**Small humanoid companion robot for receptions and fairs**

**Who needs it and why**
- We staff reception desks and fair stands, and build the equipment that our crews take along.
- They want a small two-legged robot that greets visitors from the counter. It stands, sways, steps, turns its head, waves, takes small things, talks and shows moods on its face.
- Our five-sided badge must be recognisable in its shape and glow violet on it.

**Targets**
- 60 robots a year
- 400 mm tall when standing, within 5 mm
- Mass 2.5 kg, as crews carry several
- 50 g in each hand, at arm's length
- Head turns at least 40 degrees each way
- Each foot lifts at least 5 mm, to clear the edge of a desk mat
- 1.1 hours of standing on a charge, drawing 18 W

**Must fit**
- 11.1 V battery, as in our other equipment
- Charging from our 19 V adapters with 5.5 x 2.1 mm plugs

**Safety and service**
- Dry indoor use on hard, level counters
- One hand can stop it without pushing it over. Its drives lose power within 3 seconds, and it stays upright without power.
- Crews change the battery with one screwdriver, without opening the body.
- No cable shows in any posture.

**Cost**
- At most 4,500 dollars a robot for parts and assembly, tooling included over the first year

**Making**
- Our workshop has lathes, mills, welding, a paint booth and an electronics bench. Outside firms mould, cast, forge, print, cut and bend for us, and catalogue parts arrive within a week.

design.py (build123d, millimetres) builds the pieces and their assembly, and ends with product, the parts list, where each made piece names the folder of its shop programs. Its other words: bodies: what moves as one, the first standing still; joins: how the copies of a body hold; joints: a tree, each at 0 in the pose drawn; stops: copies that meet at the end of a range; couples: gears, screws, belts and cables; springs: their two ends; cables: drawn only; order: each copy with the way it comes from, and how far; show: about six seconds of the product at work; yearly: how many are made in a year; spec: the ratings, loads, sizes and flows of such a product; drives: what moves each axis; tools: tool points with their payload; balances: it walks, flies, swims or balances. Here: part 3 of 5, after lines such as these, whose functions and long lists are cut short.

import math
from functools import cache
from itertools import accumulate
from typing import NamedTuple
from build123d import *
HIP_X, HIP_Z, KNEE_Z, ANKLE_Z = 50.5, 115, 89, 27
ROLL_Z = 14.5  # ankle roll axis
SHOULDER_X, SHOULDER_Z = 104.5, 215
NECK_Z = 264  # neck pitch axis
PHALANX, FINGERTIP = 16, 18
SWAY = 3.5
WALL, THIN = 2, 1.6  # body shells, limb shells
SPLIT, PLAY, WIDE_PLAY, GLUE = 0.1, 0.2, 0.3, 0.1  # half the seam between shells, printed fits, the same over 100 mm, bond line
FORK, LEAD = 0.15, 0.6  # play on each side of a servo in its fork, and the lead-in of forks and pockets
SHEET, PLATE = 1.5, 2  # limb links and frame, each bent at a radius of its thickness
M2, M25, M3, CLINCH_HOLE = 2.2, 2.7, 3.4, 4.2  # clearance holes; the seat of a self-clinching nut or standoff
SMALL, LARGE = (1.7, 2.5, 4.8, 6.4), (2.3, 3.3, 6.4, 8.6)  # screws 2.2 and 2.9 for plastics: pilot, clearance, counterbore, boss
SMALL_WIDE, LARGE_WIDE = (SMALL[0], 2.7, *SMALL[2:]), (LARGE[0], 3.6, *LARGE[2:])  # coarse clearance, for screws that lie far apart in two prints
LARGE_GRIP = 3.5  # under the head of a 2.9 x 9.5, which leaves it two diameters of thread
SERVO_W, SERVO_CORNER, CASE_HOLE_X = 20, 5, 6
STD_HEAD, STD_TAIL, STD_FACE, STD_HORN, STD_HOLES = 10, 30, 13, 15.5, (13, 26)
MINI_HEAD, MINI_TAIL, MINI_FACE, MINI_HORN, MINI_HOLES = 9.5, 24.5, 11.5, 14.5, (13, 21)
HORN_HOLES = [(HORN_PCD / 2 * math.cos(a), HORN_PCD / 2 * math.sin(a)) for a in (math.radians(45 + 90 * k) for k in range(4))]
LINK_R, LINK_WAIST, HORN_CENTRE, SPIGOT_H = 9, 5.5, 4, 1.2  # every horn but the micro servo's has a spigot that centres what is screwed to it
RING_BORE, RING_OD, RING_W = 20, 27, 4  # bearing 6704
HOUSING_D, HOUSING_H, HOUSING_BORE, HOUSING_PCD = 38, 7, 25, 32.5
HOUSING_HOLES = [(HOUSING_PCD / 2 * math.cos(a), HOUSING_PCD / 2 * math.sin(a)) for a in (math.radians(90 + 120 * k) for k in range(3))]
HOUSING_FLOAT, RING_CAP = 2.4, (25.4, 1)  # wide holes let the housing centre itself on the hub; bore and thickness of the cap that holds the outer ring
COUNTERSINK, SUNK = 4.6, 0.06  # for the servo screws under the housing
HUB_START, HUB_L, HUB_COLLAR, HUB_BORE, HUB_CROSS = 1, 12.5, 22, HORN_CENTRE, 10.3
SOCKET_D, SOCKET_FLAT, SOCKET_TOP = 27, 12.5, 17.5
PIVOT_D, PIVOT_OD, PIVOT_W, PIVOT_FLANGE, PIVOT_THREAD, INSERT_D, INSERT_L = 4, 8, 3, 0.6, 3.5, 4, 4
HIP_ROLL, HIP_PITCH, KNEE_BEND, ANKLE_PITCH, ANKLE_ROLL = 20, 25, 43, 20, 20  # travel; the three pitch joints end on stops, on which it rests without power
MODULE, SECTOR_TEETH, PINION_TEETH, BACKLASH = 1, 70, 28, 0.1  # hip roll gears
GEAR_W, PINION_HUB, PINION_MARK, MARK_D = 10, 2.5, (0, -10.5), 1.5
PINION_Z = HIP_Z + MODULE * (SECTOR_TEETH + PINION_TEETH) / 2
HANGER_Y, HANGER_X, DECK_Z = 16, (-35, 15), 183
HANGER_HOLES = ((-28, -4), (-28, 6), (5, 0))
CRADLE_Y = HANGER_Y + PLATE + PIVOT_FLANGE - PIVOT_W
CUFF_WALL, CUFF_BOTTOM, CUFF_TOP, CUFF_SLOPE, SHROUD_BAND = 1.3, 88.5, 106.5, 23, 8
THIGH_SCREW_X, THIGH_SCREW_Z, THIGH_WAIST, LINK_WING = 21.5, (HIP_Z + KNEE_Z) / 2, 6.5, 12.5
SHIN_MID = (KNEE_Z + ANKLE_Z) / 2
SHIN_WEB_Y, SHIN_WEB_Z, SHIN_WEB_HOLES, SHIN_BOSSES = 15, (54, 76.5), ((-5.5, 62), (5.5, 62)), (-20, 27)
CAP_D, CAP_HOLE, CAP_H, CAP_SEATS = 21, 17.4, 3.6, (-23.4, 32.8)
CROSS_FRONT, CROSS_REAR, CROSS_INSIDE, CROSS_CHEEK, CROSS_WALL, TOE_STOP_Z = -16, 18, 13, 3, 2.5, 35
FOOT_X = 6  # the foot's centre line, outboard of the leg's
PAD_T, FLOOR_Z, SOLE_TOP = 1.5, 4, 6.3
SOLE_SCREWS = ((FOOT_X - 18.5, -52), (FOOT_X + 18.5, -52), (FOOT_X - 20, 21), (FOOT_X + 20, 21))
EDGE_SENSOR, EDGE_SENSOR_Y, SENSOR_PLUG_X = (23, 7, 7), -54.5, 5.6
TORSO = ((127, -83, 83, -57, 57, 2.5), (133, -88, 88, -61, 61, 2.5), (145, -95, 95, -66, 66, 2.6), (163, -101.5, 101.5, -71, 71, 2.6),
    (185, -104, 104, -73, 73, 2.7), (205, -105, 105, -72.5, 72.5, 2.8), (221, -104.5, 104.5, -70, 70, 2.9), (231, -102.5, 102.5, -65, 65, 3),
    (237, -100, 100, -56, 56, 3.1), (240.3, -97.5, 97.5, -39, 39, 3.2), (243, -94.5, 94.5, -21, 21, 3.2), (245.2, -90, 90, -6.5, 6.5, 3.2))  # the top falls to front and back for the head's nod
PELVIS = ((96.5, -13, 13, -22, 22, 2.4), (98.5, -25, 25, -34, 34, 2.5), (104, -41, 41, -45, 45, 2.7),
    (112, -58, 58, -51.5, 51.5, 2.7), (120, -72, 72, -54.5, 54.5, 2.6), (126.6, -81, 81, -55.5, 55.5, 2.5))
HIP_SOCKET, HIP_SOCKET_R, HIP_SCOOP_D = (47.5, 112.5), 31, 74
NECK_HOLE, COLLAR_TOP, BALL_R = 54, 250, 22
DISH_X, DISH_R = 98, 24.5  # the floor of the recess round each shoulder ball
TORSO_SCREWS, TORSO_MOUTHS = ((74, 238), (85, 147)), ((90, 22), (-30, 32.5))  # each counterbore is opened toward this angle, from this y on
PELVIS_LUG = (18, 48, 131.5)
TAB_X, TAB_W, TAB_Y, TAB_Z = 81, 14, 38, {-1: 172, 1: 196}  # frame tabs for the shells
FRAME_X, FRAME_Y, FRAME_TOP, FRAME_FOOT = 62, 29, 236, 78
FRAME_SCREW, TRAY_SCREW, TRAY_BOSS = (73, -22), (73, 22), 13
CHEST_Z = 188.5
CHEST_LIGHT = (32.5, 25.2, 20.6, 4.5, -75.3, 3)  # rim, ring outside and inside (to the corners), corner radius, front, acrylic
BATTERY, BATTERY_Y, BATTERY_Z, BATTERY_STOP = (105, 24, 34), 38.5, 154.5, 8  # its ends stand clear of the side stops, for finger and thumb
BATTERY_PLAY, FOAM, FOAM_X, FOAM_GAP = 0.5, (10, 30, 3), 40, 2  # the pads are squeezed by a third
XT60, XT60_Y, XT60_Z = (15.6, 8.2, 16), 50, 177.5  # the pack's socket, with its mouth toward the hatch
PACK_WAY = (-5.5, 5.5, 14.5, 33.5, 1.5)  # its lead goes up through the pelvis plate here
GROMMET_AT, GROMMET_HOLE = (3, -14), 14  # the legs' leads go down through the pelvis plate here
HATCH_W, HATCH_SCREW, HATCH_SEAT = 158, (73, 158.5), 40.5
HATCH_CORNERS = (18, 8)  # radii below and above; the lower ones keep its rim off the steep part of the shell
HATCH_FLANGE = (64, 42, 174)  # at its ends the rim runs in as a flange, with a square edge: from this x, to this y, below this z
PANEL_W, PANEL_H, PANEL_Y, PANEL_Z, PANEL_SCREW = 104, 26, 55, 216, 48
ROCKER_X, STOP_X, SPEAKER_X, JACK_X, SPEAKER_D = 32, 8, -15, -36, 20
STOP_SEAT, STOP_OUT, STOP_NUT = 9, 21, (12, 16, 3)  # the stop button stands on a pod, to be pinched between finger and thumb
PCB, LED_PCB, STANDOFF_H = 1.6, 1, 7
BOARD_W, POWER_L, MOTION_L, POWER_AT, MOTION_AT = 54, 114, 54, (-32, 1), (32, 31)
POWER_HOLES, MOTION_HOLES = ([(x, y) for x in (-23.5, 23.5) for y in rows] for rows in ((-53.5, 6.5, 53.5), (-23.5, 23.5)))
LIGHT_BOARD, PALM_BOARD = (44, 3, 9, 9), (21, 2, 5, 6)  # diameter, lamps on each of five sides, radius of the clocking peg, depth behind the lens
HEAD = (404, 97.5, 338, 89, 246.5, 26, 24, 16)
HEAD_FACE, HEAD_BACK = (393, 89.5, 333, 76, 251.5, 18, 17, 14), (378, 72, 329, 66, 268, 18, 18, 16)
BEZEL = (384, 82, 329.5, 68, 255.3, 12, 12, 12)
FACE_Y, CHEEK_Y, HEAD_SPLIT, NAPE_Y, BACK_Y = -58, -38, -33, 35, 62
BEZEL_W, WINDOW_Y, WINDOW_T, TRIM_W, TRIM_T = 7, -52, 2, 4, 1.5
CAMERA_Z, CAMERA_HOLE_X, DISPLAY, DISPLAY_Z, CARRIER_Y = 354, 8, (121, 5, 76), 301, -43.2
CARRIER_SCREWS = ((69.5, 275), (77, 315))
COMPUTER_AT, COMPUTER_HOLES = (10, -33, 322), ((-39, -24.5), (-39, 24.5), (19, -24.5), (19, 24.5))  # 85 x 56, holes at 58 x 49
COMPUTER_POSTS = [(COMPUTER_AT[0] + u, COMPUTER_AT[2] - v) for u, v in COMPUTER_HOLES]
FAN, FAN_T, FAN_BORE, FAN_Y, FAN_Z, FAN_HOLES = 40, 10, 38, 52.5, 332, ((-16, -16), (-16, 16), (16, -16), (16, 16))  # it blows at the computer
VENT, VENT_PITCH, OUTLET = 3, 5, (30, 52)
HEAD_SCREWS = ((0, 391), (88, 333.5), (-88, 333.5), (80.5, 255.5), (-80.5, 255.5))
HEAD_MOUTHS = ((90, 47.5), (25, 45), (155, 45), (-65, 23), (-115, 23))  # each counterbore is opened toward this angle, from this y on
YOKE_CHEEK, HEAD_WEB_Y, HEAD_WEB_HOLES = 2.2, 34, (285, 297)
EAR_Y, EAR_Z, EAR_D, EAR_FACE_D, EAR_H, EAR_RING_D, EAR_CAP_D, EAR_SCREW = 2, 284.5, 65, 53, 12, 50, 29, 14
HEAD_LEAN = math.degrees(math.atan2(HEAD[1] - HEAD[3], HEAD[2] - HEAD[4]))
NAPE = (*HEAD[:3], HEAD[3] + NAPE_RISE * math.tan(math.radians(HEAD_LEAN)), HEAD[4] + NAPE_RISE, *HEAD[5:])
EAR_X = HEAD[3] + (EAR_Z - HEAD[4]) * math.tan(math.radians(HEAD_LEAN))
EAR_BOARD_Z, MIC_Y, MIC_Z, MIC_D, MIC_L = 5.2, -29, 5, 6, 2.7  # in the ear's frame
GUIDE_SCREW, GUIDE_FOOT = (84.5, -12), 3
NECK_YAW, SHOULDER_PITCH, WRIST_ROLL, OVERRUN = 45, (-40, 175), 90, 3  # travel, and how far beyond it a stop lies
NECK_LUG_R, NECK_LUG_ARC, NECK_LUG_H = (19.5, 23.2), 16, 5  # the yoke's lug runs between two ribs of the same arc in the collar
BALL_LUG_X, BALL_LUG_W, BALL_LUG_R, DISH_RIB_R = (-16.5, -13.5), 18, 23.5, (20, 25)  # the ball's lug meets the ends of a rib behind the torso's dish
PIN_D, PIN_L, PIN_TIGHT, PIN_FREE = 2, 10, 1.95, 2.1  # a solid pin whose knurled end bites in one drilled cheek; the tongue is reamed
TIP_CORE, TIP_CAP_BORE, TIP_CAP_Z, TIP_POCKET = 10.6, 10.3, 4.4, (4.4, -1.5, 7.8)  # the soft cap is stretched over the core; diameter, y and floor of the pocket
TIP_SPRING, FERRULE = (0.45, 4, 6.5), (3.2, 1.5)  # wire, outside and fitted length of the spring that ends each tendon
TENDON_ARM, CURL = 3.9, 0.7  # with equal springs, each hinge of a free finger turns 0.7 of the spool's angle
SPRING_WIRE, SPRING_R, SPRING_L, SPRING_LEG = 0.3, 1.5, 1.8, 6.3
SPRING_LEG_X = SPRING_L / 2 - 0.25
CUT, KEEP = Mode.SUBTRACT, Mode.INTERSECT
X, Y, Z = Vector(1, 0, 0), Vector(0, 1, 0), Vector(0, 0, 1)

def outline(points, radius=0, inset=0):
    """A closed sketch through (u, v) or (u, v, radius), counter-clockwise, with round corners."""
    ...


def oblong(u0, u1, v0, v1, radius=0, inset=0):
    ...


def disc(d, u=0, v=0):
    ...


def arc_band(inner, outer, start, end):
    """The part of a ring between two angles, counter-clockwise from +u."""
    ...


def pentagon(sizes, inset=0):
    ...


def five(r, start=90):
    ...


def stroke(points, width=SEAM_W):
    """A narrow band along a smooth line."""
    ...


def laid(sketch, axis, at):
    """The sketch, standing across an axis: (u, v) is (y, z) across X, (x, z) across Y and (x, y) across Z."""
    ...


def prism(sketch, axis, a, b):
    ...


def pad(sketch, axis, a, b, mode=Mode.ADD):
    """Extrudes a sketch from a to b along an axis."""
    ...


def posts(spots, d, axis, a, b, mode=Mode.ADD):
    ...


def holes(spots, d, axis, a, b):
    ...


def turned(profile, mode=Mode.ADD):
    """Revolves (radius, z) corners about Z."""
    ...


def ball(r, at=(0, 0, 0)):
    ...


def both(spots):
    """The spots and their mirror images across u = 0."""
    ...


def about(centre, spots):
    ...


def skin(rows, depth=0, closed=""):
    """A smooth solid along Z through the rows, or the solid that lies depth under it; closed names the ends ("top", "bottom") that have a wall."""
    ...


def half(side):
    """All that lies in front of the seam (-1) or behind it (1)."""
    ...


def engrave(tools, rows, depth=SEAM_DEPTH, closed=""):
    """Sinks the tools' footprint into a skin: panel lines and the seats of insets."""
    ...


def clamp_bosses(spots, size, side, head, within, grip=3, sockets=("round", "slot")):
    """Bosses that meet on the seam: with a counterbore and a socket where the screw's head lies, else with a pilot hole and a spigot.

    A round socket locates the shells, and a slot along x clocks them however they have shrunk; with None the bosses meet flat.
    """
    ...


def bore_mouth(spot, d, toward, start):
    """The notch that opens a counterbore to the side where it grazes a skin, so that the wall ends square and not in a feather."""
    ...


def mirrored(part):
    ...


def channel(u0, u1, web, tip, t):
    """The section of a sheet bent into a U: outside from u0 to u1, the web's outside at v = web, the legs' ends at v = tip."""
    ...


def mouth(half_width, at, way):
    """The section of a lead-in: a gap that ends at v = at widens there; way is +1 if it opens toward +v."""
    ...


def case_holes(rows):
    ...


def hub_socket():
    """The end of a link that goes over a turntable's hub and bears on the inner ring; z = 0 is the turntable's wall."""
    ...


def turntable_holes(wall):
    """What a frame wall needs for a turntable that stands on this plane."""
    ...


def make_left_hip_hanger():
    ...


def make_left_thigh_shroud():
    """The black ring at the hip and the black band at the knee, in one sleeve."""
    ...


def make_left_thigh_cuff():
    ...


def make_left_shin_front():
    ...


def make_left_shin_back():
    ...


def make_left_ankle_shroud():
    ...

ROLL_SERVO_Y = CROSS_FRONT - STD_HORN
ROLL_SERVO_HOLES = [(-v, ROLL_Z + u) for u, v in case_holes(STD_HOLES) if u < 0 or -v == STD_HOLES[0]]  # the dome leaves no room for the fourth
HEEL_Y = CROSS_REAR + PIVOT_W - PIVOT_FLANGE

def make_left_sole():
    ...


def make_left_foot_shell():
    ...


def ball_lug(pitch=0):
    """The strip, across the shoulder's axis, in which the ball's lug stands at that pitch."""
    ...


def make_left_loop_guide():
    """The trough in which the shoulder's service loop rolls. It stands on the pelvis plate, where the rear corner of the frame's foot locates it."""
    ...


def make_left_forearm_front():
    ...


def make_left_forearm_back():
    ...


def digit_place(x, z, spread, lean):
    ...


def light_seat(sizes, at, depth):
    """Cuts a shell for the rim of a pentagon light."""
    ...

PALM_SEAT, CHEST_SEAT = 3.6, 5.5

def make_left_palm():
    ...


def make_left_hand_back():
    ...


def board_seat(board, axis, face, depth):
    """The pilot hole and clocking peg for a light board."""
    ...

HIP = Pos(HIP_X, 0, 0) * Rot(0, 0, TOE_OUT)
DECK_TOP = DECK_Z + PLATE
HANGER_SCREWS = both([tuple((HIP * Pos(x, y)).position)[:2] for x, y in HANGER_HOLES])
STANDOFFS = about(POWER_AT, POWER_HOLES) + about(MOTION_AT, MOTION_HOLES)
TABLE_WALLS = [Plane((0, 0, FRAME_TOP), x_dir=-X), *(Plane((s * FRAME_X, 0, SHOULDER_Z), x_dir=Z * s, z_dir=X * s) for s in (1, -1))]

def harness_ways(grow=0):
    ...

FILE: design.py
def make_pelvis_plate():
    with BuildPart() as plate:
        a, b, y = TAB_X - TAB_W / 2, TAB_X + TAB_W / 2, TAB_Y + PLATE
        low, high = TAB_Z[-1] - 5, TAB_Z[1] + 7
        side = ((a - 3, -y - 2, 4), (a - 3, 5 - y, 1.4), (a, 5 - y, 1.4), (a, 4 - y), (b, 4 - y), (b, y - 4), (a, y - 4), (a, y - 5, 1.4), (a - 3, y - 5, 1.4), (a - 3, y + 2, 4))
        edge = ((58, -58, 5), *side, (62, 60, 5))
        pad(outline((*edge, *((-x, *rest) for x, *rest in reversed(edge)))), Z, DECK_Z, DECK_TOP)
        for s in (1, -1):
            pad(outline(((-y, low), (-TAB_Y, low), (-TAB_Y, DECK_Z, PLATE), (y, DECK_Z, 2 * PLATE), (y, high), (TAB_Y, high), (TAB_Y, DECK_TOP, PLATE), (-y, DECK_TOP, 2 * PLATE))),
                X, s * a, s * b)
        holes(both([(TAB_X, TAB_Z[-1])]), LARGE[1], Y, -y, 0)
        holes(both([(TAB_X, TAB_Z[1])]), CLINCH_HOLE, Y, 0, y)
        holes(HANGER_SCREWS, M3, Z, DECK_Z, DECK_TOP)
        holes(both([FRAME_SCREW]), CLINCH_HOLE, Z, DECK_Z, DECK_TOP)
        holes(both([TRAY_SCREW]), M3, Z, DECK_Z, DECK_TOP)
        holes(both([GUIDE_SCREW]), 2, Z, DECK_Z, DECK_TOP)  # M2
        holes(STANDOFFS, CLINCH_HOLE, Z, DECK_Z, DECK_TOP)
        for window in (oblong(-48, -16, -48, -24, 5), oblong(16, 52, -48, -24, 5), oblong(16, 48, 26, 48, 5), oblong(-48, -16, 26, 48, 5), oblong(*PACK_WAY)):  # air, and the pack's lead
            pad(window, Z, DECK_Z, DECK_TOP, CUT)
        holes([GROMMET_AT], GROMMET_HOLE, Z, DECK_Z, DECK_TOP)
    return plate.part


def make_torso_frame():
    with BuildPart() as frame:
        t, foot = PLATE, DECK_TOP + PLATE
        side = ((FRAME_X - t, FRAME_TOP - t, t), (FRAME_X - t, DECK_TOP, 2 * t), (FRAME_FOOT, DECK_TOP), (FRAME_FOOT, foot), (FRAME_X, foot, t), (FRAME_X, FRAME_TOP, 2 * t))
        pad(outline((*side, *((-x, *rest) for x, *rest in reversed(side)))), Y, -FRAME_Y, FRAME_Y)
        for wall in TABLE_WALLS:
            turntable_holes(wall)
        holes(both([FRAME_SCREW, TRAY_SCREW]), M3, Z, DECK_TOP, foot)
        for s in (1, -1):
            pad(Pos(s * 42, 0) * oblong(-11, 11, -19, 19, 6), Z, FRAME_TOP - t, FRAME_TOP, CUT)
        pad(harness_ways(1 + PLAY / 2), Z, FRAME_TOP - t, FRAME_TOP, CUT)
    return frame.part


def make_battery_tray():
    with BuildPart() as tray:
        w, h, front, back = BATTERY[0] / 2 + BATTERY_PLAY, BATTERY[2] / 2 + BATTERY_PLAY, BATTERY_Y - BATTERY[1] / 2, BATTERY_Y + BATTERY[1] / 2
        low, high, (x, z) = BATTERY_Z - h, BATTERY_Z + h, HATCH_SCREW
        side = ((w + THIN, low - THIN, 2), (x + 4.3, z - 4.3, 4), (x + 4.3, DECK_Z))
        pad(outline((*side, *((-u, *rest) for u, *rest in reversed(side)))), Y, front - THIN, front)
        pad(oblong(-w - THIN, w + THIN, low - THIN, high + THIN, 2), Y, front, front + BATTERY_STOP)
        pad(oblong(8 - w, w - 8, front, back, 4), Z, low - THIN, low)
        pad(oblong(-w, w, low, high), Y, front, back, CUT)
        for s in (1, -1):
            pad(outline(((front, z), (HATCH_SEAT, z), (front + 4, DECK_Z), (front, DECK_Z))), X, s * x - 1, s * x + 1)
            pad(Pos(s * TRAY_SCREW[0], TRAY_SCREW[1]) * oblong(-4.3, 4.3, -4.3, 9, 3), Z, DECK_Z - TRAY_BOSS, DECK_Z)
            pad(Pos(s * 26, BATTERY_Z) * oblong(-20, 20, -11, 11, 5), Y, front - THIN, front, CUT)
        posts(both([HATCH_SCREW]), LARGE[3], Y, front, HATCH_SEAT)
        a, b = XT60[0] / 2 + GLUE, XT60_Z - XT60[1] / 2  # a trough for the socket, and a liner that its lead is laid into
        pad(oblong(-a - THIN, a + THIN, high, DECK_Z), Y, front - THIN, XT60_Y)
        pad(oblong(-a, a, b, DECK_Z), Y, XT60_Y - XT60[2], XT60_Y, CUT)
        pad(oblong(-6, 6, b, DECK_Z - 2), Y, front - THIN, XT60_Y - XT60[2], CUT)
        pad(oblong(*PACK_WAY, PLAY), Z, DECK_Z - 2, DECK_TOP + 1)
        pad(oblong(*PACK_WAY, PLAY + 1), Z, DECK_Z - 2, DECK_TOP + 1, CUT)
        pad(oblong(-6, 6, b, DECK_TOP + 1), Y, XT60_Y - XT60[2] - 5, XT60_Y - XT60[2], CUT)
        holes(both([HATCH_SCREW]), LARGE[0], Y, HATCH_SEAT - 10, HATCH_SEAT)
        holes(both([TRAY_SCREW]), LARGE[0], Z, DECK_Z - TRAY_BOSS, DECK_Z)
    return tray.part


def hatch_outline(grow=0):
    w, low, (below, above) = HATCH_W / 2, BATTERY_Z - BATTERY[2] / 2 - 0.8, HATCH_CORNERS
    return outline(((-w, low, below), (w, low, below), (w, DECK_Z, above), (-w, DECK_Z, above)), inset=-grow)


def shoulder_dish(s, grow=0):
    """The recess into which the upper arm swings; its sides rise at 45 degrees."""
    r = DISH_R + grow * math.tan(math.pi / 8)
    return Pos(s * (DISH_X - grow), 0, SHOULDER_Z) * Rot(0, s * 90, 0) * Rot(0, 0, 5) * Solid.make_cone(r, r + 12, 12)


def torso_shell(side):
    with BuildPart() as shell:
        add(skin(TORSO) & half(side))
        add(skin(TORSO, WALL, "top"), mode=CUT)
        inside = skin(TORSO, 1, "top")
        if side < 0:  # a lip that the back shell slides over
            add(prism(oblong(-120, 120, 136, 250), Y, -4, -SPLIT) & inside - skin(TORSO, WALL + 1.5, "top"))
            add(prism(oblong(-120, 120, 136, 250), Y, -1, 2.5) & skin(TORSO, WALL + 0.3, "top") - skin(TORSO, WALL + 1.5, "top"))
            pad(oblong(-80, 80, -6, 6), Z, 228, 239.3, CUT)
            pad(oblong(-100, 100, -SPLIT, 6), Z, 229, 250, CUT)
            pad(oblong(-100, 100, -SPLIT, 6), Z, 141, 153, CUT)
        clamp_bosses(both(TORSO_SCREWS), LARGE_WIDE, side, side > 0, inside, LARGE_GRIP, ("slot", "slot", None, None))  # the lip sets the shells across, the upper spigots level
        for spot in both([(TAB_X, TAB_Z[side])]):
            add(prism(disc(LARGE[3] + 1, *spot), Y, side * (TAB_Y + PLATE), side * 80) & inside)
        x, y, z = PELVIS_LUG
        for spot in both([(x, z)]):
            add(prism(disc(SMALL[3], *spot), Y, side * (y + WALL), side * 80) & inside)
        holes(both([(x, z)]), SMALL[0], Y, side * y, side * (y + 7.5))
        holes([(0, 0)], NECK_HOLE, Z, 232, 250)
        for s in (1, -1):
            if side < 0:
                add(shoulder_dish(s, WALL + WIDE_PLAY) - half(-1), mode=CUT)
            add(shoulder_dish(s, WALL) & inside & half(side))
            add(shoulder_dish(s), mode=CUT)
            holes([(0, SHOULDER_Z)], 2 * BALL_R, X, s * 84, s * 120)
    return shell.part


def make_torso_front():
    with BuildPart() as shell:
        add(torso_shell(-1))
        holes(both([(TAB_X, TAB_Z[-1])]), LARGE[0], Y, -TAB_Y, -TAB_Y - 10.5)
        low, high = SHOULDER_PITCH[0] - OVERRUN, SHOULDER_PITCH[1] + OVERRUN  # the shoulders' pitch stops
        rib = Pos(0, SHOULDER_Z) * (arc_band(*DISH_RIB_R, 90 - low, 450 - high) - ball_lug(low) - ball_lug(high)).face()
        for s in (1, -1):
            add(prism(rib, X, s * (SHOULDER_X + BALL_LUG_X[0]), s * (DISH_X - WALL)) - ball(BALL_R + WALL, (s * SHOULDER_X, 0, SHOULDER_Z)))
        rim, _, _, corner, front, _ = CHEST_LIGHT
        add(prism(Pos(0, CHEST_Z) * outline(five(rim), corner, -1.6), Y, front, front + CHEST_SEAT + 2.5) & skin(TORSO, 0.7, "top"))
        light_seat(CHEST_LIGHT, (0, CHEST_Z), CHEST_SEAT)
        lines = [[(s * x, z) for x, z in line] for s in (1, -1) for line in (((84, 239), (66, 229), (56, 214), (52, 195)), ((17, 160), (26, 144), (27, 126)))]
        engrave([prism(stroke(line, 0.5), Y, -80, -10) for line in lines], TORSO, 0.4, "top")
    return shell.part


def make_torso_back():
    with BuildPart() as shell:
        add(torso_shell(1))
        for (x, z), (toward, start) in zip(TORSO_SCREWS, TORSO_MOUTHS):
            add([bore_mouth((x, z), LARGE[2], toward, start), bore_mouth((-x, z), LARGE[2], 180 - toward, start)], mode=CUT)
        holes(both([(TAB_X, TAB_Z[1])]), M3, Y, TAB_Y, 80)
        holes(both([(TAB_X, TAB_Z[1])]), LARGE[2], Y, TAB_Y + PLATE + 4, 80)
        pad(hatch_outline(0.3), Y, 25, 80, CUT)
        w, h = PANEL_W / 2, PANEL_H / 2
        add(prism(oblong(-w - 2, w + 2, PANEL_Z - h - 2, PANEL_Z + h + 2, 6), Y, PANEL_Y - 2, 80) & skin(TORSO, 1, "top"))
        posts(both([(PANEL_SCREW, PANEL_Z)]), SMALL[3], Y, PANEL_Y - 6, PANEL_Y)
        pad(oblong(-w - PLAY, w + PLAY, PANEL_Z - h - PLAY, PANEL_Z + h + PLAY, 4), Y, PANEL_Y, 80, CUT)
        pad(oblong(-w + 8, w - 8, PANEL_Z - h + 1, PANEL_Z + h - 1, 2), Y, PANEL_Y - 2, PANEL_Y, CUT)
        holes(both([(PANEL_SCREW, PANEL_Z)]), SMALL[0], Y, PANEL_Y - 6, PANEL_Y)
        extrude([laid(oblong(x - 1.1, x + 1.1, 187, 198, 1), Y, 60) for x in range(-36, 37, 6)], 20, dir=Y, mode=CUT)  # vents
    return shell.part


def foam_outline():
    return oblong(-FOAM[0] / 2, FOAM[0] / 2, -FOAM[1] / 2, FOAM[1] / 2, 2)


def make_battery_pad():
    with BuildPart() as foam:
        pad(foam_outline(), Z, 0, FOAM[2])
    return foam.part


def make_battery_hatch():
    with BuildPart() as hatch:
        add(skin(TORSO) & prism(hatch_outline(), Y, 25, 80))
        add(skin(TORSO, WALL, "top"), mode=CUT)
        face, inside = BATTERY_Y + BATTERY[1] / 2, skin(TORSO, 1, "top")
        (x, y, z), rim = HATCH_FLANGE, hatch_outline() - hatch_outline(-WALL)
        for ends in (oblong(x, HATCH_W, 0, z), oblong(-HATCH_W, -x, 0, z)):
            add(prism((rim & ends).face(), Y, y, 80) & inside)
        for spot in both([HATCH_SCREW]):
            add(prism(disc(LARGE[3], *spot), Y, HATCH_SEAT, 80) & inside)
        for at in (Pos(x, BATTERY_Z) for x in (FOAM_X, -FOAM_X)):  # ribs with a foot for each foam pad
            add(prism(at * oblong(-0.8, 0.8, -FOAM[1] / 2, FOAM[1] / 2), Y, face + FOAM_GAP, 80) & inside)
            pad(at * foam_outline(), Y, face + FOAM_GAP, face + FOAM_GAP + THIN)
        holes(both([HATCH_SCREW]), LARGE[1], Y, HATCH_SEAT, 80)
        holes(both([HATCH_SCREW]), LARGE[2], Y, HATCH_SEAT + 3, 80)
    return hatch.part


def make_rear_panel():
    with BuildPart() as panel:
        with BuildSketch():
            RectangleRounded(PANEL_W, PANEL_H, 4)
        extrude(amount=WALL)
        posts([(SPEAKER_X, 0)], SPEAKER_D + 2.6, Z, -2, 0)
        holes([(SPEAKER_X, 0)], SPEAKER_D + PLAY, Z, -2, 0)
        holes(about((SPEAKER_X, 0), [(0, 0), *five(3.4), *five(6.6), *five(6.6, 126)]), 2, Z, 0, WALL)
        pad(oblong(ROCKER_X - 9.6, ROCKER_X + 9.6, -6.45, 6.45), Z, 0, WALL, CUT)
        w, tip = STOP_NUT[1] / 2 + FORK, STOP_OUT + 9.6  # the pod holds the nut by its flats
        pod = lambda grow, start: outline(((STOP_X - w - grow, start), (STOP_X + w + grow, start), (STOP_X + w + grow, tip + grow, 4 + grow), (STOP_X - w - grow, tip + grow, 4 + grow)))
        pad(pod(THIN, WALL), Y, -PANEL_H / 2, STOP_SEAT)
        pad(pod(0, 0), Y, THIN - PANEL_H / 2, STOP_SEAT - WALL, CUT)
        holes([(STOP_X, STOP_OUT)], STOP_NUT[0] + PLAY, Y, STOP_SEAT - WALL, STOP_SEAT)
        holes([(JACK_X, 0)], 8.2, Z, 0, WALL)
        holes(both([(PANEL_SCREW, 0)]), SMALL[1], Z, 0, WALL)
    return panel.part


def pelvis_shell(side):
    with BuildPart() as shell:
        add(skin(PELVIS) & half(side))
        add(skin(PELVIS, WALL + 0.6, "bottom"), mode=CUT)
        scoop = Pos(HIP_SOCKET[0], 0, HIP_SOCKET[1]) * Rot(0, -CUFF_SLOPE, 0) * prism(disc(HIP_SCOOP_D), Z, -25, 9)
        engrave([scoop, Rot(0, 0, 180) * scoop], PELVIS, 0.9, "bottom")
        x, y, z = PELVIS_LUG
        for s in (1, -1):
            add(prism(oblong(s * x - 4, s * x + 4, 112, PELVIS[-1][0] - 0.5), Y, side * y, side * 60) & skin(PELVIS, 1, "bottom"))  # lugs
            pad(outline(((s * x - 4, 124), (s * x + 4, 124), (s * x + 4, z + 3.5, 3.5), (s * x - 4, z + 3.5, 3.5))), Y, side * y, side * (y + WALL))
            add(ball(HIP_SOCKET_R, (s * HIP_SOCKET[0], 0, HIP_SOCKET[1])), mode=CUT)
        holes(both([(x, z)]), SMALL[1], Y, side * y, side * (y + WALL))
    return shell.part


def make_pelvis_half():
    """Front and back are the same piece."""
    return pelvis_shell(-1)


def control_board(length, spots):
    with BuildPart() as board:
        with BuildSketch():
            RectangleRounded(BOARD_W, length, 2)
            with Locations(*spots):
                Circle(M25 / 2, mode=CUT)
        extrude(amount=PCB)
    return board.part


def make_power_board():
    return control_board(POWER_L, POWER_HOLES)


def make_motion_board():
    return control_board(MOTION_L, MOTION_HOLES)


# ================================================================ Neck and head
NECK_TABLE, NECK_HUB = Pos(0, 0, FRAME_TOP) * Rot(0, 0, 180), Rot(0, 0, 90)  # the hub's cross screws point to the sides
EAR = Pos(EAR_X, EAR_Y, EAR_Z) * Rot(0, HEAD_LEAN, 0) * Plane.YZ.location  # x to the back, y up, z outward


def make_neck_yoke():
    with BuildPart() as yoke:
        gap, base = MINI_FACE + FORK, COLLAR_TOP + 0.6
        x = gap + YOKE_CHEEK
        pad(oblong(-x, x, -6, MINI_TAIL, 2), Z, base, NECK_Z - SERVO_W / 2)
        for s in (1, -1):
            pad(oblong(9.8, MINI_TAIL, base, NECK_Z + 9.5, 2), X, s * gap, s * x)
        pad(mouth(gap, NECK_Z + 9.5, 1), Y, 9, MINI_TAIL, CUT)
        pad(arc_band(*NECK_LUG_R, 90 - NECK_LUG_ARC / 2, 90 + NECK_LUG_ARC / 2), Z, base - NECK_LUG_H, base)  # the yaw stop
        holes([(0, 0)], RING_BORE, Z, base, FRAME_TOP + SOCKET_TOP - 1)
        add(NECK_TABLE * NECK_HUB * hub_socket())
        holes([(-v, NECK_Z + u) for u, v in case_holes(MINI_HOLES[1:])], M2, X, -x, x)
    return yoke.part


def make_head_bracket():
    with BuildPart() as bracket:
        x, back, low, high = MINI_HORN + FORK + PLATE, HEAD_WEB_Y + PLATE, HEAD_WEB_HOLES[0] - 6.5, HEAD_WEB_HOLES[1] + 6.5
        pad(channel(-x, x, back, -LINK_R, PLATE), Z, NECK_Z - LINK_R, high)
        pad(outline(((-LINK_R, NECK_Z - LINK_R, LINK_R - 0.1), (LINK_R, NECK_Z - LINK_R, LINK_R - 0.1),
            (LINK_R, low, 4), (back + 1, low), (back + 1, high), (12, high, 8), (-LINK_R, low + 3, 12))), X, -x, x, KEEP)
        holes(about((0, NECK_Z), HORN_HOLES[:2]), M2, X, -x, x)
        r, end = HORN_CENTRE / 2 + 0.05, NECK_Z - LINK_R  # the spigots find these slots and stop at their ends
        pad(outline(((-r - 1.5, end), (r + 1.5, end), (r, end + 2.5), (r, NECK_Z + r, r - 0.05), (-r, NECK_Z + r, r - 0.05), (-r, end + 2.5))), X, -x, x, CUT)
        holes([(0, z) for z in HEAD_WEB_HOLES], CLINCH_HOLE, Y, HEAD_WEB_Y, back)
    return bracket.part


def make_neck_collar():
    """The dark line under the head: a ring on the bearing's deck that closes the neck."""
    with BuildPart() as collar:
        r = NECK_HOLE / 2 - 0.3
        turned(((r - 1.4, FRAME_TOP), (r, FRAME_TOP), (r, COLLAR_TOP - 3), (r - 1.5, COLLAR_TOP), (r - 2.9, COLLAR_TOP), (r - 1.4, COLLAR_TOP - 3)))
        for s in (1, -1):  # stops for the yoke's lug
            middle = 90 + s * (NECK_YAW + OVERRUN + NECK_LUG_ARC)
            pad(arc_band(NECK_LUG_R[0], r - 1.2, middle - NECK_LUG_ARC / 2, middle + NECK_LUG_ARC / 2), Z, FRAME_TOP, COLLAR_TOP - 1)
        pad(harness_ways(1), Z, FRAME_TOP - PLATE - 0.5, FRAME_TOP + 2)  # liners that locate it and guard the leads
        pad(harness_ways(), Z, FRAME_TOP - PLATE - 0.5, FRAME_TOP + 2, CUT)
        holes([(0, 0)], HOUSING_D + 2 * PLAY, Z, FRAME_TOP - PLAY, FRAME_TOP + 2)
        pad(oblong(-10, 10, 10, 30), Z, FRAME_TOP, FRAME_TOP + 2.6, CUT)  # over the servo's screws
        pad(oblong(-2.6, 2.6, FRAME_TOP + HUB_START + HUB_CROSS - 2.6, COLLAR_TOP + 5, 2), X, -30, 30, CUT)  # for the driver
    return collar.part


@cache
def head_skin(side, depth=0):
    """The head in front of its seam (-1) or behind it (1), or the room that lies depth under it."""
    end, start, full, last = (HEAD_FACE, HEAD, CHEEK_Y, FACE_Y + depth) if side < 0 else (HEAD_BACK, NAPE, NAPE_Y, BACK_Y - depth)
    sections = []
    for turn in (math.radians(a) for a in (0, 15, 30, 45, 60, 72, 82)):
        f = (math.cos(turn) - math.cos(math.radians(82))) / (1 - math.cos(math.radians(82)))
        sizes = [a + (b - a) * f for a, b in zip(end, start)]
        sections.append(laid(pentagon(sizes, depth), Y, full + (last - full) * math.sin(turn) / math.sin(math.radians(82))))
    with BuildPart() as solid:
        loft(sections)
        if side > 0:
            loft([laid(pentagon(HEAD, depth), Y, 0), sections[0]], ruled=True)
        pad(pentagon(HEAD, depth), Y, min(full, 0), HEAD_SPLIT + side * SPLIT)
    return solid.part


def make_head_front():
    with BuildPart() as shell:
        add(head_skin(-1))
        add(head_skin(-1, WALL), mode=CUT)
        inside, ledge = head_skin(-1, 1), WINDOW_Y + WINDOW_T
        add(prism(pentagon(BEZEL, -1.8), Y, FACE_Y, ledge + THIN) & inside)
        pad(pentagon(HEAD, 1), Y, CHEEK_Y + 1, HEAD_SPLIT - SPLIT)  # lip and all that follows
        pad(pentagon(HEAD, WALL + 0.25), Y, CHEEK_Y + 1, HEAD_SPLIT + 2.5)
        pad(pentagon(HEAD, WALL + 1.5), Y, CHEEK_Y, HEAD_SPLIT + 2.5, CUT)
        holes(HEAD_SCREWS, LARGE[3] + 1, Y, HEAD_SPLIT - SPLIT, HEAD_SPLIT + 3)
        for spot in HEAD_SCREWS:
            add(prism(disc(LARGE[3] + 2.4, *spot), Y, FACE_Y, HEAD_SPLIT - 1) & inside)
        posts(HEAD_SCREWS, LARGE[3] - 1, Y, HEAD_SPLIT - 1, HEAD_SPLIT)
        holes(HEAD_SCREWS, LARGE[0], Y, HEAD_SPLIT - 10, HEAD_SPLIT)
        posts(both(CARRIER_SCREWS), SMALL[3], Y, ledge, CARRIER_Y)
        holes(both(CARRIER_SCREWS), SMALL[0], Y, CARRIER_Y - 5.5, CARRIER_Y)
        pad(pentagon(BEZEL, -WIDE_PLAY), Y, FACE_Y, ledge, CUT)
        pad(pentagon(BEZEL, 6), Y, ledge, ledge + THIN, CUT)
    return shell.part


def make_head_back():
    with BuildPart() as shell:
        add(head_skin(1))
        add(head_skin(1, WALL), mode=CUT)
        inside, web = head_skin(1, 1), HEAD_WEB_Y + PLATE  # all that follows
        for spot in HEAD_SCREWS:
            add(prism(disc(LARGE[3], *spot), Y, HEAD_SPLIT, BACK_Y) & inside)
        posts(HEAD_SCREWS, LARGE[3], Y, HEAD_SPLIT, HEAD_SPLIT + 1)
        for x, z in HEAD_SCREWS:  # webs tie the tubes to the corners
            out = math.degrees(math.atan2(z - 315, x))
            add(prism(Pos(x, z) * Rot(0, 0, out) * oblong(0, 14, -1, 1), Y, HEAD_SPLIT + 3, NAPE_Y) & inside)
        holes(HEAD_SCREWS, LARGE_WIDE[1], Y, HEAD_SPLIT, BACK_Y)
        holes(HEAD_SCREWS, LARGE[2], Y, HEAD_SPLIT + LARGE_GRIP, BACK_Y)
        add([bore_mouth(spot, LARGE[2], *opened) for spot, opened in zip(HEAD_SCREWS, HEAD_MOUTHS)], mode=CUT)
        spots = [(0, z) for z in HEAD_WEB_HOLES]
        pad(oblong(-5.5, 5.5, HEAD_WEB_HOLES[0] - 5.5, HEAD_WEB_HOLES[1] + 5.5, 5), Y, web, BACK_Y - 1)
        add(prism(oblong(-1, 1, HEAD[4], HEAD_WEB_HOLES[0]), Y, web, BACK_Y) & inside)  # ribs tie this boss, which carries the head, to floor and sides
        add(prism(Pos(0, sum(HEAD_WEB_HOLES) / 2) * oblong(-HEAD[1], HEAD[1], -1, 1), Y, web + 8, BACK_Y) & inside)
        holes(spots, M3, Y, web, BACK_Y)
        holes(spots, LARGE[2], Y, web + 4, BACK_Y)
        pad(outline(((-NECK_HOLE / 2 - 1, HEAD_SPLIT - 1), (NECK_HOLE / 2 + 1, HEAD_SPLIT - 1), (NECK_HOLE / 2 + 1, 31.5, 20), (-NECK_HOLE / 2 - 1, 31.5, 20))),
            Z, HEAD[4] - 1, NAPE[4] + 3, CUT)
        for ear in (EAR, Rot(0, 0, 180) * Pos(0, -2 * EAR_Y, 0) * EAR):
            add([ear * prism(disc(SMALL[3], x, 0), Z, -6, -1) for x in (EAR_SCREW, -EAR_SCREW)])
            add([ear * prism(disc(SMALL[0], x, 0), Z, -6, 1) for x in (EAR_SCREW, -EAR_SCREW)] + [ear * prism(disc(16.2), Z, -3, 1)], mode=CUT)
        pad(Pos(0, FAN_Z) * oblong(-FAN / 2, FAN / 2, -FAN / 2, FAN / 2, 4), Y, FAN_Y, BACK_Y - 1)  # the fan's duct, its inlet, and the outlets beside it
        holes([(0, FAN_Z)], FAN_BORE, Y, FAN_Y, BACK_Y - WALL)
        holes(about((0, FAN_Z), FAN_HOLES), LARGE[0], Y, FAN_Y, FAN_Y + 7)
        for z in (k * VENT_PITCH for k in range(-3, 4)):
            reach = math.sqrt((FAN_BORE / 2) ** 2 - (abs(z) + VENT / 2) ** 2)
            for a, b, at in ((-reach, reach, FAN_Z + z), (*OUTLET, FAN_Z - 15 + z), (-OUTLET[1], -OUTLET[0], FAN_Z - 15 + z)):
                pad(oblong(a, b, at - VENT / 2, at + VENT / 2, 1.4), Y, BACK_Y - WALL, BACK_Y, CUT)
    return shell.part


def make_bezel():
    with BuildPart() as bezel:
        front = FACE_Y - 0.5
        pad(pentagon(BEZEL), Y, front, WINDOW_Y)
        loft([laid(pentagon(BEZEL, 1.3), Y, front), laid(pentagon(BEZEL, BEZEL_W), Y, WINDOW_Y - 1)], mode=CUT)
        pad(pentagon(BEZEL, BEZEL_W), Y, WINDOW_Y - 1, WINDOW_Y, CUT)
    return bezel.part


def make_face_trim():
    with BuildPart() as trim:
        pad(pentagon(BEZEL, BEZEL_W + GLUE), Z, 0, TRIM_T)
        pad(pentagon(BEZEL, BEZEL_W + TRIM_W), Z, 0, TRIM_T, CUT)
    return trim.part


def make_face_window():
    """One unbroken pane, dark from the black that lies behind it: the whole display shines through, and the camera looks out."""
    with BuildPart() as window:
        pad(pentagon(BEZEL, PLAY), Z, 0, WINDOW_T)
    return window.part


def make_display_carrier():
    """Its black front hides the head's inside behind the pane; the computer stands on its back."""
    with BuildPart() as carrier:
        w, h, front, back = DISPLAY[0] / 2 + PLAY, DISPLAY[2] / 2 + PLAY, CARRIER_Y - DISPLAY[1], CARRIER_Y + WALL
        side, camera = ((69, DISPLAY_Z - h - THIN, 3), (82, 319, 5), (64, DISPLAY_Z + h + THIN, 3), (14, CAMERA_Z + 10, 4)), both([(CAMERA_HOLE_X, CAMERA_Z)])
        pad(outline((*side, *((-x, *rest) for x, *rest in reversed(side)))), Y, CARRIER_Y, back)
        pad(oblong(-w - THIN, w + THIN, DISPLAY_Z - h - THIN, DISPLAY_Z + h + THIN, 1), Y, front, CARRIER_Y)
        pad(pentagon(BEZEL, 3), Y, front, front + THIN)
        holes(both(CARRIER_SCREWS), SMALL[3] + 3 * PLAY, Y, front, CARRIER_Y)
        pad(oblong(-w, w, DISPLAY_Z - h, DISPLAY_Z + h), Y, front, CARRIER_Y, CUT)
        for s in (1, -1):
            for low, high in ((269, 291), (304, 334)):
                pad(Pos(s * 28, 0) * oblong(-24, 24, low, high, 5), Y, CARRIER_Y, back, CUT)
        posts(camera, 5.4, Y, front, CARRIER_Y)
        holes(camera, SMALL[0], Y, CARRIER_Y - 4, back)
        pad(oblong(-4.4, 4.4, CAMERA_Z - 4.4, CAMERA_Z + 4.4), Y, CARRIER_Y, back, CUT)
        holes([(0, CAMERA_Z)], 7, Y, front, front + THIN)
        posts(COMPUTER_POSTS, 5.8, Y, back, COMPUTER_AT[1])
        holes(COMPUTER_POSTS, SMALL[0], Y, COMPUTER_AT[1] - 6, COMPUTER_AT[1])
        holes(both(CARRIER_SCREWS), SMALL[1], Y, CARRIER_Y, back)
    return carrier.part


def make_ear_base():
    with BuildPart() as base:
        r, face, lens = EAR_D / 2, EAR_FACE_D / 2, EAR_RING_D / 2 + PLAY
        turned(((6.5, -2), (8, -2), (8, 0), (r, 0), (r - 0.8, 7, 9), (face, EAR_H), (lens, EAR_H), (lens, EAR_H - 2), (23, EAR_H - 2), (23, WALL), (6.5, WALL)))
        pad(oblong(-3, 3, -3, LIGHT_BOARD[2] + 2.5, 2.5), Z, 0, EAR_BOARD_Z)  # the board's post and all that follows
        board_seat(LIGHT_BOARD, Z, EAR_BOARD_Z, EAR_BOARD_Z)
        holes(both([(EAR_SCREW, 0)]), SMALL[1], Z, 0, WALL)
        holes([(0, MIC_Z)], MIC_D + PLAY, Y, MIC_Y, -20)  # the microphone listens through the underside
        holes([(0, MIC_Z)], 3.5, Y, -r, MIC_Y)
    return base.part


def make_ear_light():
    with BuildPart() as lens:
        r, cap = EAR_RING_D / 2, EAR_CAP_D / 2 + PLAY
        hollow = ((0, 1.6), (cap + 1.4, 1.6), (cap + 1.4, 5.6, 1), (r - 1.6, 3.3, 1), (r - 1.6, 0))  # room for the lamps' light to mix
        turned((*hollow, (r, 0), (r, 4, 2), (cap + 2.5, 6.8, 2), (cap, 6.8), (cap, 3), (0, 3)))
    return lens.part


def make_ear_cap():
    with BuildPart() as cap:
        r = EAR_CAP_D / 2
        turned(((0, 0), (r, 0), (r, 3.9, 1), (r - 3, 3.9), (r - 3.5, 3), (r - 4.5, 3), (r - 5, 4.2, 1), (0, 4.8)))
    return cap.part


# ================================================================ The right side's mirrored pieces
def make_right_hip_hanger():
    return mirrored(make_left_hip_hanger())


def make_right_thigh_shroud():
    return mirrored(make_left_thigh_shroud())


def make_right_thigh_cuff():
    return mirrored(make_left_thigh_cuff())


def make_right_shin_front():
    return mirrored(make_left_shin_front())


def make_right_shin_back():
    return mirrored(make_left_shin_back())


def make_right_ankle_shroud():
    return mirrored(make_left_ankle_shroud())


def make_right_sole():
    return mirrored(make_left_sole())


def make_right_foot_shell():
    return mirrored(make_left_foot_shell())


def make_right_loop_guide():
    return mirrored(make_left_loop_guide())


def make_right_forearm_front():
    return mirrored(make_left_forearm_front())


def make_right_forearm_back():
    return mirrored(make_left_forearm_back())


def make_right_palm():
    return mirrored(make_left_palm())


def make_right_hand_back():
    return mirrored(make_left_hand_back())

# ================================================================ Where each copy sits, what it is joined to, and the order of assembly
PLACES, BODIES, JOINTS, JOINS, DRIVES, COUPLES, SPRINGS, TOOLS, CABLES = {}, {"torso": []}, [], [], [], [], [], [], []
# Rated and stall torque in N m
RATINGS = {"Standard": (0.7, 2.0), "Mini": (0.35, 0.93), "Micro": (0.15, 0.44)}
LEG_SPEED = 200  # degrees a second at the horn under rated torque, of 300 without load
STOPS = []


def numbers(v, digits=4):
    return [round(c, digits) for c in v]


def facing(origin, z, y=None):
    """A place with its z axis, and if given its y axis, along these directions."""
    return (Plane(origin, x_dir=y.cross(z), z_dir=z) if y else Plane(origin, z_dir=z)).location


class Link:
    """A frame on a body. What is given for the left side is mirrored on the right (side -1)."""

    def __init__(self, body, frame, side=1):
        self.body, self.frame, self.side = body, frame, side

    def at(self, place):
        (x, y, z), (a, b, c) = place.position, place.orientation
        return Link(self.body, self.frame * Location((self.side * x, y, z), (a, self.side * b, self.side * c)), self.side)

    def point(self, p):
        return numbers(self.at(Pos(Vector(p))).frame.position)

    def way(self, v):
        return numbers(self.at(Pos(Vector(v))).frame.position - self.frame.position)

    def put(self, piece, place=Pos(), **joins):
        PLACES.setdefault(piece, []).append(self.at(place).frame)
        copy = f"{piece}-{len(PLACES[piece])}"
        BODIES[self.body].append(copy)
        JOINS.extend([copy, other, how] for how, other in joins.items())
        return copy

    def bring(self, copies, way, travel):
        """A step of the order; a list of moves in place of the way leads round a corner."""
        copies = [copies] if isinstance(copies, str) else list(copies)
        return {"put": copies, "path": [self.way(v) for v in way]} if isinstance(way, list) else {"put": copies, "from": self.way(way), "travel": travel}

    def fit(self, piece, place, way, travel=15, **joins):
        return self.bring(self.put(piece, place, **joins), way, travel)

    def screws(self, piece, spots, axis, at, way=1, travel=30, **joins):
        """Screws or clinch nuts whose heads bear on the plane at that distance along the axis, and come from that way."""
        points = [{"x": (at, u, v), "y": (u, at, v), "z": (u, v, at)}["x" if axis == X else "y" if axis == Y else "z"] for u, v in spots]
        return self.bring([self.put(piece, facing(p, axis * way), **joins) for p in points], axis * way, travel)

    def ties(self, places, bar):
        """Cable ties that bind a lead to that piece."""
        return {"put": [self.put("Cable tie", place, tie=bar) for place in places], "in_place": "tied"}

    def hinge(self, name, body, at, axis, span=None, angle=0, **words):
        BODIES[body] = []
        limits = {"range": [round(end - angle, 2) for end in span]} if span else {}
        JOINTS.append({"name": name, "type": "hinge", "on": self.body, "moves": body, "at": self.point(at), "axis": numbers(Vector(self.way(axis)) * self.side), **limits, **words})
        return Link(body, self.frame, self.side).at(Pos(at) * Location((0, 0, 0), axis, angle) * Pos(-Vector(at)))


def servo(size, joint, fixed, turning, place, speed, ratio=1, horn_place=None):
    """A servo with its case on one link and its horn on the other; speed is the horn's."""
    pair = [fixed.put(f"{size} servo", place), turning.put(f"{size} horn", horn_place or place)]
    rated, peak = (round(torque * ratio * (1 if ratio == 1 else 0.9), 2) for torque in RATINGS[size])
    DRIVES.append({"joint": joint, "by": pair, "rated": rated, "peak": peak, "speed": round(speed / ratio)})
    return pair


def group(name, steps, link, way, travel):
    return [{"group": name, "steps": steps}, link.bring("@" + name, way, travel)]


def first(copies):
    return {"put": [copies] if isinstance(copies, str) else copies}


def horn_screws(link, piece, centre, axis, face):
    return [link.screws(piece, about(centre, HORN_HOLES), axis, s * face, s) for s in (1, -1)]


def pivot(fixed, turning, z, y, way, **seat):
    """A flanged bearing in its seat, whose outer face is at y, and the shoulder screw through it; gives the two steps."""
    place = facing((0, y + way * (PIVOT_FLANGE - PIVOT_W), z), Y * way)
    rings = [fixed.put("Pivot outer ring", place, **seat), turning.put("Pivot inner ring", place)]
    return fixed.bring(rings, Y * way, 12), turning.screws("Pivot screw", [(0, z)], Y, y + way * PIVOT_FLANGE, way)


def turntable(name, joint, fixed, turning, place, speed, way_in, clocked=Pos()):
    """A mini servo behind a frame wall, with a hub on its horn's spigot that runs in a ring bearing; the housing is tightened last, where the hub has put it."""
    wall, table, horn = fixed.at(place), turning.at(place), Pos(0, 0, -PLATE - MINI_FACE)
    pair, housing = servo("Mini", joint, wall, table, horn, speed), wall.put("Bearing housing")
    hub, seat = table.put("Turntable hub", Pos(0, 0, HUB_START) * clocked), Pos(0, 0, HOUSING_H - RING_W)
    rings = [wall.put("Turntable outer ring", seat, press=housing), table.put("Turntable inner ring", seat)]
    return [
        wall.bring(pair, [Z * -5, way_in], 0),
        wall.screws("Countersunk screw", case_holes(MINI_HOLES[:1]), Z, -SUNK),
        wall.screws("Screw M2x6", case_holes(MINI_HOLES[1:]), Z, 0),
        table.bring(hub, Z, 15),
        table.screws("Screw M2x16", HORN_HOLES, Z, HUB_START + HUB_L),
        *group(f"{name} bearing", [first(housing), wall.bring(rings, Z, 10)], wall, Z, 20),
        wall.fit("Bearing cap", Pos(0, 0, HOUSING_H), Z),
        wall.screws("Screw M2x10", HOUSING_HOLES, Z, HOUSING_H + RING_CAP[1]),
    ]


def hub_screws(table):
    return [table.screws("Screw M2x8", [(0, HUB_START + HUB_CROSS)], Y, s * SOCKET_FLAT, s) for s in (1, -1)]


def pentagon_light(name, link, kind, sizes, at, shell, board, size):
    light = link.at(Pos(at[0], sizes[4], at[1]))
    rim, back = light.put(f"{kind} rim", glue=shell), sizes[5] + size[3] + LED_PCB
    steps = [first(rim), *(light.fit(f"{kind} {part}", facing((0, sizes[5], 0), -Y, Z), -Y, glue=rim) for part in ("light", "centre"))]
    steps += [light.fit(board, facing((0, back, 0), -Y, Z), Y), light.screws("Screw 2.2x6.5", [(0, 0)], Y, back)]
    return group(name, steps, light, -Y, 25)


def leg(torso, side):
    name = "left" if side > 0 else "right"
    Side, sway = name.title(), side * SWAY
    hip = Link("torso", torso.frame, side).at(HIP)
    ratio = SECTOR_TEETH / PINION_TEETH
    cradle = hip.hinge(f"{name} hip roll", f"{name} hip", (0, 0, HIP_Z), -Y, (-HIP_ROLL, HIP_ROLL), sway)
    pinion = hip.hinge(f"{name} hip pinion", f"{name} hip pinion", (0, 0, PINION_Z), -Y, None, -ratio * sway)
    thigh = cradle.hinge(f"{name} hip pitch", f"{name} thigh", (0, 0, HIP_Z), -X, (-HIP_PITCH, HIP_PITCH))
    shin = thigh.hinge(f"{name} knee", f"{name} shin", (0, 0, KNEE_Z), X, (0, KNEE_BEND))
    ankle = shin.hinge(f"{name} ankle pitch", f"{name} ankle", (0, 0, ANKLE_Z), -X, (-ANKLE_PITCH, ANKLE_PITCH))
    foot = ankle.hinge(f"{name} ankle roll", f"{name} foot", (0, 0, ROLL_Z), -Y, (-ANKLE_ROLL, ANKLE_ROLL), -sway)

    hanger, rocker, y = hip.put(f"{Side} hip hanger"), cradle.put("Hip cradle"), HANGER_Y + PLATE
    horn_y = -y + STD_HORN - STD_FACE
    wheel = pinion.put("Hip pinion", facing((0, horn_y, PINION_Z), Y, Z))
    COUPLES.append({"follows": f"{name} hip pinion", "drive": f"{name} hip roll", "ratio": -ratio, "between": [wheel, rocker]})
    pivots = [pivot(hip, cradle, HIP_Z, s * y, s, press=hanger) for s in (1, -1)]
    roll_drive = [
        first(hanger),
        hip.screws("Clinch nut M3", HANGER_HOLES, Z, DECK_Z - PLATE, -1, press=hanger),
        *(bearing for bearing, _ in pivots),
        hip.bring(servo("Standard", f"{name} hip roll", hip, pinion, facing((0, -y - STD_FACE, PINION_Z), Y, X), LEG_SPEED, ratio), -Y, 15),
        hip.screws("Screw M2x6", [(v, PINION_Z + u) for u, v in case_holes(STD_HOLES)], Y, -HANGER_Y),
        hip.bring(wheel, [Y * 1.5, X * 40], 0),
        pinion.screws("Screw M2x16", about((0, PINION_Z), HORN_HOLES), Y, horn_y + PINION_HUB + GEAR_W),
    ]
    near, bracket = case_holes(STD_HOLES[:1]), shin.put("Shin bracket")
    links = {s: thigh.put("Thigh link", facing((s * STD_HORN, 0, HIP_Z), X * s, Z)) for s in (1, -1)}

    def thigh_link(s):
        nut = thigh.screws("Clinch nut M2.5", [(0, THIGH_SCREW_Z)], X, s * STD_HORN, -s, press=links[s])
        return group(f"{name} {'outer' if s > 0 else 'inner'} thigh link", [first(links[s]), nut], thigh, X * s, 15)

    on_link = lambda z, s: thigh.screws("Screw M2x5", about((0, z), HORN_HOLES), X, s * (STD_HORN + SHEET), s)
    steps = [
        first(rocker),
        *(cradle.fit("Insert", facing((0, s * CRADLE_Y, HIP_Z), Y * s), Y * s, press=rocker) for s in (1, -1)),
        cradle.bring(servo("Standard", f"{name} hip pitch", cradle, thigh, facing((0, 0, HIP_Z), X, -Z), LEG_SPEED), -Z, 45),
        *(cradle.screws("Screw M2x6", [(u, HIP_Z - v) for u, v in near], X, s * (STD_FACE + FORK + WALL), s) for s in (1, -1)),
        *group(f"{name} hip roll drive", roll_drive, cradle, Z, 50),
        *(screw for _, screw in pivots),
        *thigh_link(1),
        on_link(HIP_Z, 1),
        shin.bring(servo("Standard", f"{name} knee", shin, thigh, facing((0, 0, KNEE_Z), X, Z), LEG_SPEED), -X, 25),
        on_link(KNEE_Z, 1),
        *thigh_link(-1),
        *(on_link(z, -1) for z in (HIP_Z, KNEE_Z)),
        thigh.bring(shroud := thigh.put(f"{Side} thigh shroud"), -Z, 70),
        *(thigh.screws("Screw M2.5x8", [(0, THIGH_SCREW_Z)], X, s * THIGH_SCREW_X, s) for s in (1, -1)),
        thigh.fit(f"{Side} thigh cuff", Pos(), -Z, 70, snap=shroud),
        *group(f"{name} shin bracket", [first(bracket), shin.screws("Clinch nut M2.5", SHIN_WEB_HOLES, Y, SHIN_WEB_Y, -1, press=bracket)], shin, Y, 40),
        shin.bring(ankle_drive := servo("Standard", f"{name} ankle pitch", shin, ankle, facing((0, 0, ANKLE_Z), X, -Z), LEG_SPEED), -Y, 30),
        *(shin.screws("Screw M2x5", [(u, z) for u, v in near for z in (KNEE_Z + v, ANKLE_Z - v)], X, s * (STD_FACE + FORK + SHEET), s) for s in (1, -1)),
        shin.fit(f"{Side} shin back", Pos(), Y, 45),
        shin.screws("Screw M2.5x6", SHIN_WEB_HOLES, Y, SHIN_WEB_Y + SHEET + 3),
        *group(f"{name} shin front", [first(front := shin.put(f"{Side} shin front")), shin.fit(f"{Side} ankle shroud", Pos(), Y, 35, glue=front)], shin, -Y, 45),
        shin.screws("Screw 2.2x9.5", [(x, SHIN_MID) for x in SHIN_BOSSES], Y, 3),
    ]

    cross, sole, shell = ankle.put("Ankle cross"), foot.put(f"{Side} sole"), foot.put(f"{Side} foot shell")
    STOPS.extend({"joint": f"{name} {joint}", "at": at, "between": pair} for joint, at, pair in (("hip pitch", HIP_PITCH, [links[1], rocker]),
        ("hip pitch", -HIP_PITCH, [links[1], rocker]), ("knee", KNEE_BEND, [bracket, shroud]), ("ankle pitch", ANKLE_PITCH, [cross, ankle_drive[0]])))
    bearing, heel_screw = pivot(foot, ankle, ROLL_Z, HEEL_Y, 1, glue=sole)
    roll_joint = [
        first(cross),
        ankle.fit("Insert", facing((0, CROSS_REAR, ROLL_Z), Y), Y, press=cross),
        ankle.bring(servo("Standard", f"{name} ankle roll", foot, ankle, facing((0, ROLL_SERVO_Y, ROLL_Z), Y, -X), LEG_SPEED), -Y, 15),
        ankle.screws("Screw M2x6", about((0, ROLL_Z), HORN_HOLES), Y, CROSS_FRONT + CROSS_WALL),
    ]
    foot_steps = [
        first(sole),
        bearing,
        *group(f"{name} ankle", roll_joint, foot, Z, 30),
        foot.screws("Screw M2x6", ROLL_SERVO_HOLES, Y, ROLL_SERVO_Y - STD_FACE - CROSS_WALL, -1),
        heel_screw,
        foot.fit("Edge sensor", Pos(FOOT_X, EDGE_SENSOR_Y, FLOOR_Z), Z, glue=sole),
        *group(f"{name} toe", [first(shell), foot.fit("Toe inset", Pos(FOOT_X - side * FOOT_X, 0, 0), -Y, glue=shell)], foot, Z, 45),
        foot.screws("Screw 2.2x6.5", SOLE_SCREWS, Z, SOLE_TOP - 2, -1),
        foot.fit("Sole pad", Pos(FOOT_X, 0, 0), -Z, glue=sole),
    ]
    steps += [
        *group(f"{name} foot", foot_steps, ankle, -Z, 40),
        *horn_screws(ankle, "Screw M2x6", (0, ANKLE_Z), X, STD_HORN + CROSS_CHEEK),
        *(shin.fit("Ankle cap", facing((x, 0, ANKLE_Z), X * s), X * s, 10, glue=front) for x, s in zip(CAP_SEATS, (-1, 1))),
    ]
    return [*group(f"{name} leg", steps, hip, -Z, 60), hip.screws("Screw M3x6", HANGER_HOLES, Z, DECK_TOP)], (hip, cradle, thigh, shin, ankle, foot)


def digit(name, hand, grip, place, bent, palm):
    """A knuckle and two segments. A tendon from the spool curls both hinges, and a spring on each pin opens them until the heels seat.

    Gives the steps that build it, those that end its tendon, and its links.
    """
    base = hand.at(digit_place(*place))
    near = base.hinge(f"{name} knuckle", f"{name} phalanx", (0, 0, 0), X, (0, 90 * CURL), bent)
    far = near.at(Pos(0, 0, PHALANX)).hinge(f"{name} joint", f"{name} tip", (0, 0, 0), X, (0, 90 * CURL), bent)
    below = base.put("Knuckle", glue=palm)
    steps = [first(below)]
    for joint, lower, upper, piece in ((f"{name} knuckle", base, near, "Phalanx"), (f"{name} joint", near.at(Pos(0, 0, PHALANX)), far, "Fingertip")):
        spring, segment = lower.put("Left finger spring" if hand.side > 0 else "Right finger spring"), upper.put(piece)
        steps += [lower.bring(spring, Z, 15), upper.bring(segment, Z, 15), upper.fit("Finger pin", facing((-PIN_L / 2, 0, 0), X), X, press=segment)]
        SPRINGS.append({"copy": spring, "from": [lower.body, lower.point((-SPRING_LEG_X * hand.side, SPRING_R, -SPRING_LEG))],
            "to": [upper.body, upper.point((SPRING_LEG_X * hand.side, SPRING_R, SPRING_LEG))]})
        COUPLES.append({"follows": joint, "drive": grip, "ratio": CURL, "cable": True})
        STOPS.append({"joint": joint, "at": -bent, "between": [segment, below]})
        below = segment
    floor = Pos(0, *TIP_POCKET[1:])
    ends = [far.fit("Tendon spring", floor, Z, 11), far.fit("Tendon ferrule", floor * Pos(0, 0, TIP_SPRING[2]), Z, 5), far.fit("Fingertip cap", Pos(), Z, 13, press=below)]
    return group(name, steps, base, Z, 10), ends, (base, near, far)
